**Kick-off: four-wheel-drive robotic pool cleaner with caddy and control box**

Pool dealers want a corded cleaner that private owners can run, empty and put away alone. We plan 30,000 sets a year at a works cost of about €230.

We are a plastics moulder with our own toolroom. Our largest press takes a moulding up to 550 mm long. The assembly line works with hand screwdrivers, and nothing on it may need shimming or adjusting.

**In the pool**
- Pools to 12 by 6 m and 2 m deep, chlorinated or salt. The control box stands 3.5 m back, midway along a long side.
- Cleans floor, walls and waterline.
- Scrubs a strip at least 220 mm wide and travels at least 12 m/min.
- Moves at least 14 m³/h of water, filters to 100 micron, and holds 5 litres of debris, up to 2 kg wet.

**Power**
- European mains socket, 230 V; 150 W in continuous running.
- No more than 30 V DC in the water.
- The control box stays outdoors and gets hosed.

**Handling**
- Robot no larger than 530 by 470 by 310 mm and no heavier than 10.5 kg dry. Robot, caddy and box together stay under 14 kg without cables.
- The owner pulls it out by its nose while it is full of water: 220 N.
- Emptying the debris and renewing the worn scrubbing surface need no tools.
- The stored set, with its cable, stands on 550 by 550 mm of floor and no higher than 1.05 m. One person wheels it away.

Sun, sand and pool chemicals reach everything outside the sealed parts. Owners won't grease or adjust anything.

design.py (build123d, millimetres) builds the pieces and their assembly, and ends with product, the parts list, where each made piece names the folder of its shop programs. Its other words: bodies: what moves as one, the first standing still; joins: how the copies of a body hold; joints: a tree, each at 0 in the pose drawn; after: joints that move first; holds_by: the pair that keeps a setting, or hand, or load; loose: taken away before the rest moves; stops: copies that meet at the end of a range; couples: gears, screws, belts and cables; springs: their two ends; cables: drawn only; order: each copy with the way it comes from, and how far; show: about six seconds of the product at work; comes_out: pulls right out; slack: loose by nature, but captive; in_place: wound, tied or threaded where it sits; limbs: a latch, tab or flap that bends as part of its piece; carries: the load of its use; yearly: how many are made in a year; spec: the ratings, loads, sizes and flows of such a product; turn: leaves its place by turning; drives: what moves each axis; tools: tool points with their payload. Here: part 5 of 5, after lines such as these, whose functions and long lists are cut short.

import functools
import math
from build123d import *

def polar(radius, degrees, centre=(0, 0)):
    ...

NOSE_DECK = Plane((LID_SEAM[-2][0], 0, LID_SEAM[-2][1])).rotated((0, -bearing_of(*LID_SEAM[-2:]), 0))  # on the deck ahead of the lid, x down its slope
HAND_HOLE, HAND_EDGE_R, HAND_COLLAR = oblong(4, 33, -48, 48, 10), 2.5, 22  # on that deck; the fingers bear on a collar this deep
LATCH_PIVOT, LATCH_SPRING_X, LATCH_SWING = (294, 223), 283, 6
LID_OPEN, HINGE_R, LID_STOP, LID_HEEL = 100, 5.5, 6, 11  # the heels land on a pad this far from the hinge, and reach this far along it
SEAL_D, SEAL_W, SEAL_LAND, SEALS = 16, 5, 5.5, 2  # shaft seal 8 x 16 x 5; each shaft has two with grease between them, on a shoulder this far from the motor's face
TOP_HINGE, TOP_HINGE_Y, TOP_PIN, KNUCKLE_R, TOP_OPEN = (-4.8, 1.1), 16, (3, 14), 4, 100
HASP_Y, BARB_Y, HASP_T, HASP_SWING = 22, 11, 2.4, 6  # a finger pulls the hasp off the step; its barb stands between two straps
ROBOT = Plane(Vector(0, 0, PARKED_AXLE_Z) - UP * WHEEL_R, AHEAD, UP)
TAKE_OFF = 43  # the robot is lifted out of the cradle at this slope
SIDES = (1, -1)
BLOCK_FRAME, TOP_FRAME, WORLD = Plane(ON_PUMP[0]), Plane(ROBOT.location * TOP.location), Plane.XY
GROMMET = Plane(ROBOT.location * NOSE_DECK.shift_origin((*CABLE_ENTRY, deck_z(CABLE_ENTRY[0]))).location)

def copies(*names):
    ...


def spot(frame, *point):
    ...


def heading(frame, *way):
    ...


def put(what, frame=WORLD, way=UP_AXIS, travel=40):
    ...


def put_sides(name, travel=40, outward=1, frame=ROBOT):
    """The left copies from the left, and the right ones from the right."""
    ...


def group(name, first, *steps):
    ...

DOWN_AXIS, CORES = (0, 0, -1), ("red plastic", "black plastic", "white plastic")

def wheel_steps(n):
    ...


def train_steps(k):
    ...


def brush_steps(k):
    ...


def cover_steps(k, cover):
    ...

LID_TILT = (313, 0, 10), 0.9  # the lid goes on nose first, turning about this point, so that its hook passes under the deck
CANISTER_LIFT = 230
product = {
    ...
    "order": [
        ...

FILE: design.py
        group("motor block", "Motor housing-1", put("Block socket", BLOCK_FRAME, DOWN_AXIS), put("Block socket nut", BLOCK_FRAME),
              *({"put": [f"Gear motor-{k}", f"Gear motor shaft-{k}"], "path": [heading(ROBOT, 0, -side * 31, 0), heading(BLOCK_FRAME, 0, 0, 70)]} for k, side in enumerate(SIDES, 1)),
              put(copies("Gear motor screw")[:4], ROBOT, (0, 1, 0)), put(copies("Gear motor screw")[4:], ROBOT, (0, -1, 0)),
              put(["Pump motor-1", "Pump shaft-1"], BLOCK_FRAME, travel=130), put("Pump motor screw", BLOCK_FRAME, DOWN_AXIS),
              # The seals go on over a thin sleeve that covers the shaft's flats and groove
              *(put(seal, *way) for seal, way in zip(copies("Shaft seal"), [(ROBOT, (0, 1, 0)), (ROBOT, (0, -1, 0)), (BLOCK_FRAME, DOWN_AXIS)] * SEALS)),
              put("@motor board", BLOCK_FRAME, travel=60), put("Motor board screw", BLOCK_FRAME), put("@motor cover", BLOCK_FRAME), put("Motor cover screw", BLOCK_FRAME),
              put("Propeller", BLOCK_FRAME, DOWN_AXIS), put("Propeller screw", BLOCK_FRAME, DOWN_AXIS), put("Float", BLOCK_FRAME, DOWN_AXIS), put("Flow guide", BLOCK_FRAME, DOWN_AXIS, 80), put("Guide screw", BLOCK_FRAME, DOWN_AXIS, 70)),
        group("upper body", "Upper body-1", put("Front handle", ROBOT), put("Front handle screw", ROBOT, DOWN_AXIS)),
        group("canister top", "Canister top-1", put("Top mesh", TOP_FRAME), put("Canister handle", TOP_FRAME), put("Canister screw", TOP_FRAME)),
        group("canister", "Canister-1", put("Wall mesh", ROBOT, DOWN_AXIS), put("Floor mesh", ROBOT, DOWN_AXIS), *put_sides("Side mesh"), put("@canister top", ROBOT, travel=50), *put_sides("Canister pin", 20)),
        group("latch holder", "Latch holder-1", put("Latch spring", ROBOT), {"put": ["Latch-1"], "path": [heading(ROBOT, 0, 0, 9), heading(ROBOT, 3.4, 0, 0), heading(ROBOT, 0, 0, 40)]}, put("Latch pin", ROBOT, (0, 1, 0), 20)),
        group("lid", "Lid-1", put(copies("Left trim", "Right trim"), ROBOT), put("Lid float", ROBOT, DOWN_AXIS, 80), put("@latch holder", ROBOT, DOWN_AXIS, 70), put("Holder screw", ROBOT, DOWN_AXIS)),
        group("robot", "Chassis-1", *put_sides("Journal bush"), *put_sides("Idler pin"), put("Brush bearing", ROBOT, DOWN_AXIS, 100), put("Bearing screw", ROBOT, DOWN_AXIS),
              put("Intake flap", ROBOT, travel=160), put("Intake screw", ROBOT), put("Drain flap", ROBOT, DOWN_AXIS), put("Drain screw", ROBOT, DOWN_AXIS),
              put("Scraper", ROBOT, DOWN_AXIS), put("Scraper screw", ROBOT, DOWN_AXIS),
              put("@motor block", ROBOT, travel=220), put("Left baffle", ROBOT, (0, 1, 0)), put("Right baffle", ROBOT, (0, -1, 0)), *put_sides("Block screw"), *train_steps(1), *train_steps(2),
              # The cable's plug is passed through the upper body's deck and screwed to the closed block, and the cable is laid in the baffle's notch
              put("Robot plug", BLOCK_FRAME, DOWN_AXIS, 20),
              put("@upper body", ROBOT, travel=160), put(copies("Body screw")[:2], ROBOT), put("Body screw-3", ROBOT, (0, 1, 0)), put("Body screw-4", ROBOT, (0, -1, 0)),
              put("Grommet", GROMMET), put("Cable clamp", ROBOT, DOWN_AXIS), put("Clamp screw", ROBOT, DOWN_AXIS), *brush_steps(1), *brush_steps(2),
              put("Outlet grille", BLOCK_FRAME, DOWN_AXIS, 50), put("Grille screw", BLOCK_FRAME, DOWN_AXIS),
              *cover_steps(1, "Left cover-1"), *cover_steps(2, "Right cover-1"), *put_sides("Cover screw", 60), *put_sides("Wheel pinion"), *put_sides("Brush pinion"), *put_sides("Pinion circlip"),
              *(step for n in range(1, 5) for step in wheel_steps(n)), *put_sides("Wheel washer"), *put_sides("Wheel screw"), *put_sides("Hub cap"),
              *({"put": [mat], "in_place": "wound"} for mat in copies("Brush mat")),  # the owner changes them in the same way
              put("@canister", ROBOT, travel=220), {**put("@lid", ROBOT, travel=80), "turn": {"at": spot(ROBOT, *LID_TILT[0]), "axis": heading(ROBOT, 0, 1, 0), "angle": LID_TILT[1]}}, *put_sides("Hinge pin", 30)),
        put("@robot", WORLD, (polar(1, TAKE_OFF)[0], 0, polar(1, TAKE_OFF)[1]), 200),
        put("Cable plug", WORLD, DOWN_AXIS, 20), put("Mains plug", WORLD, (0, 1, 0), 40),
    ],
    "show": [{"move": {"take off": 60}, "seconds": 0.8}, {"move": {"left rear wheel": 200, "right rear wheel": 200, "pump": -2880}, "seconds": 1.6, "steady": True},
             {"move": {"left rear wheel": 300, "right rear wheel": 100, "pump": -4320}, "seconds": 0.8, "steady": True}, {"move": {"latch": LATCH_SWING}, "seconds": 0.3},
             {"move": {"lid": LID_OPEN}, "seconds": 0.8}, {"move": {"canister": CANISTER_LIFT}, "seconds": 0.9}, {"move": {"hasp": HASP_SWING}, "seconds": 0.3}, {"move": {"canister top": TOP_OPEN}, "seconds": 0.7}],
    "tools": [{"on": "Canister-1", "at": spot(ROBOT, 180, 0, 130), "payload_kg": 2}],
    "carries": [{"on": ["Cable hook-1"], "newtons": 20}],  # the coiled cable
    "spec": {"grams": 9500 + 3000, "volts": 230, "watts": 150,
             "loads": [{"on": "Upper body-1", "newtons": 220, "way": heading(ROBOT, 1, 0, 0), "at": spot(ROBOT, *NOSE_DECK.from_local_coords((HAND_HOLE[1][0], 0, -HAND_COLLAR / 3)))}]},  # lifted by its nose, full of water
}
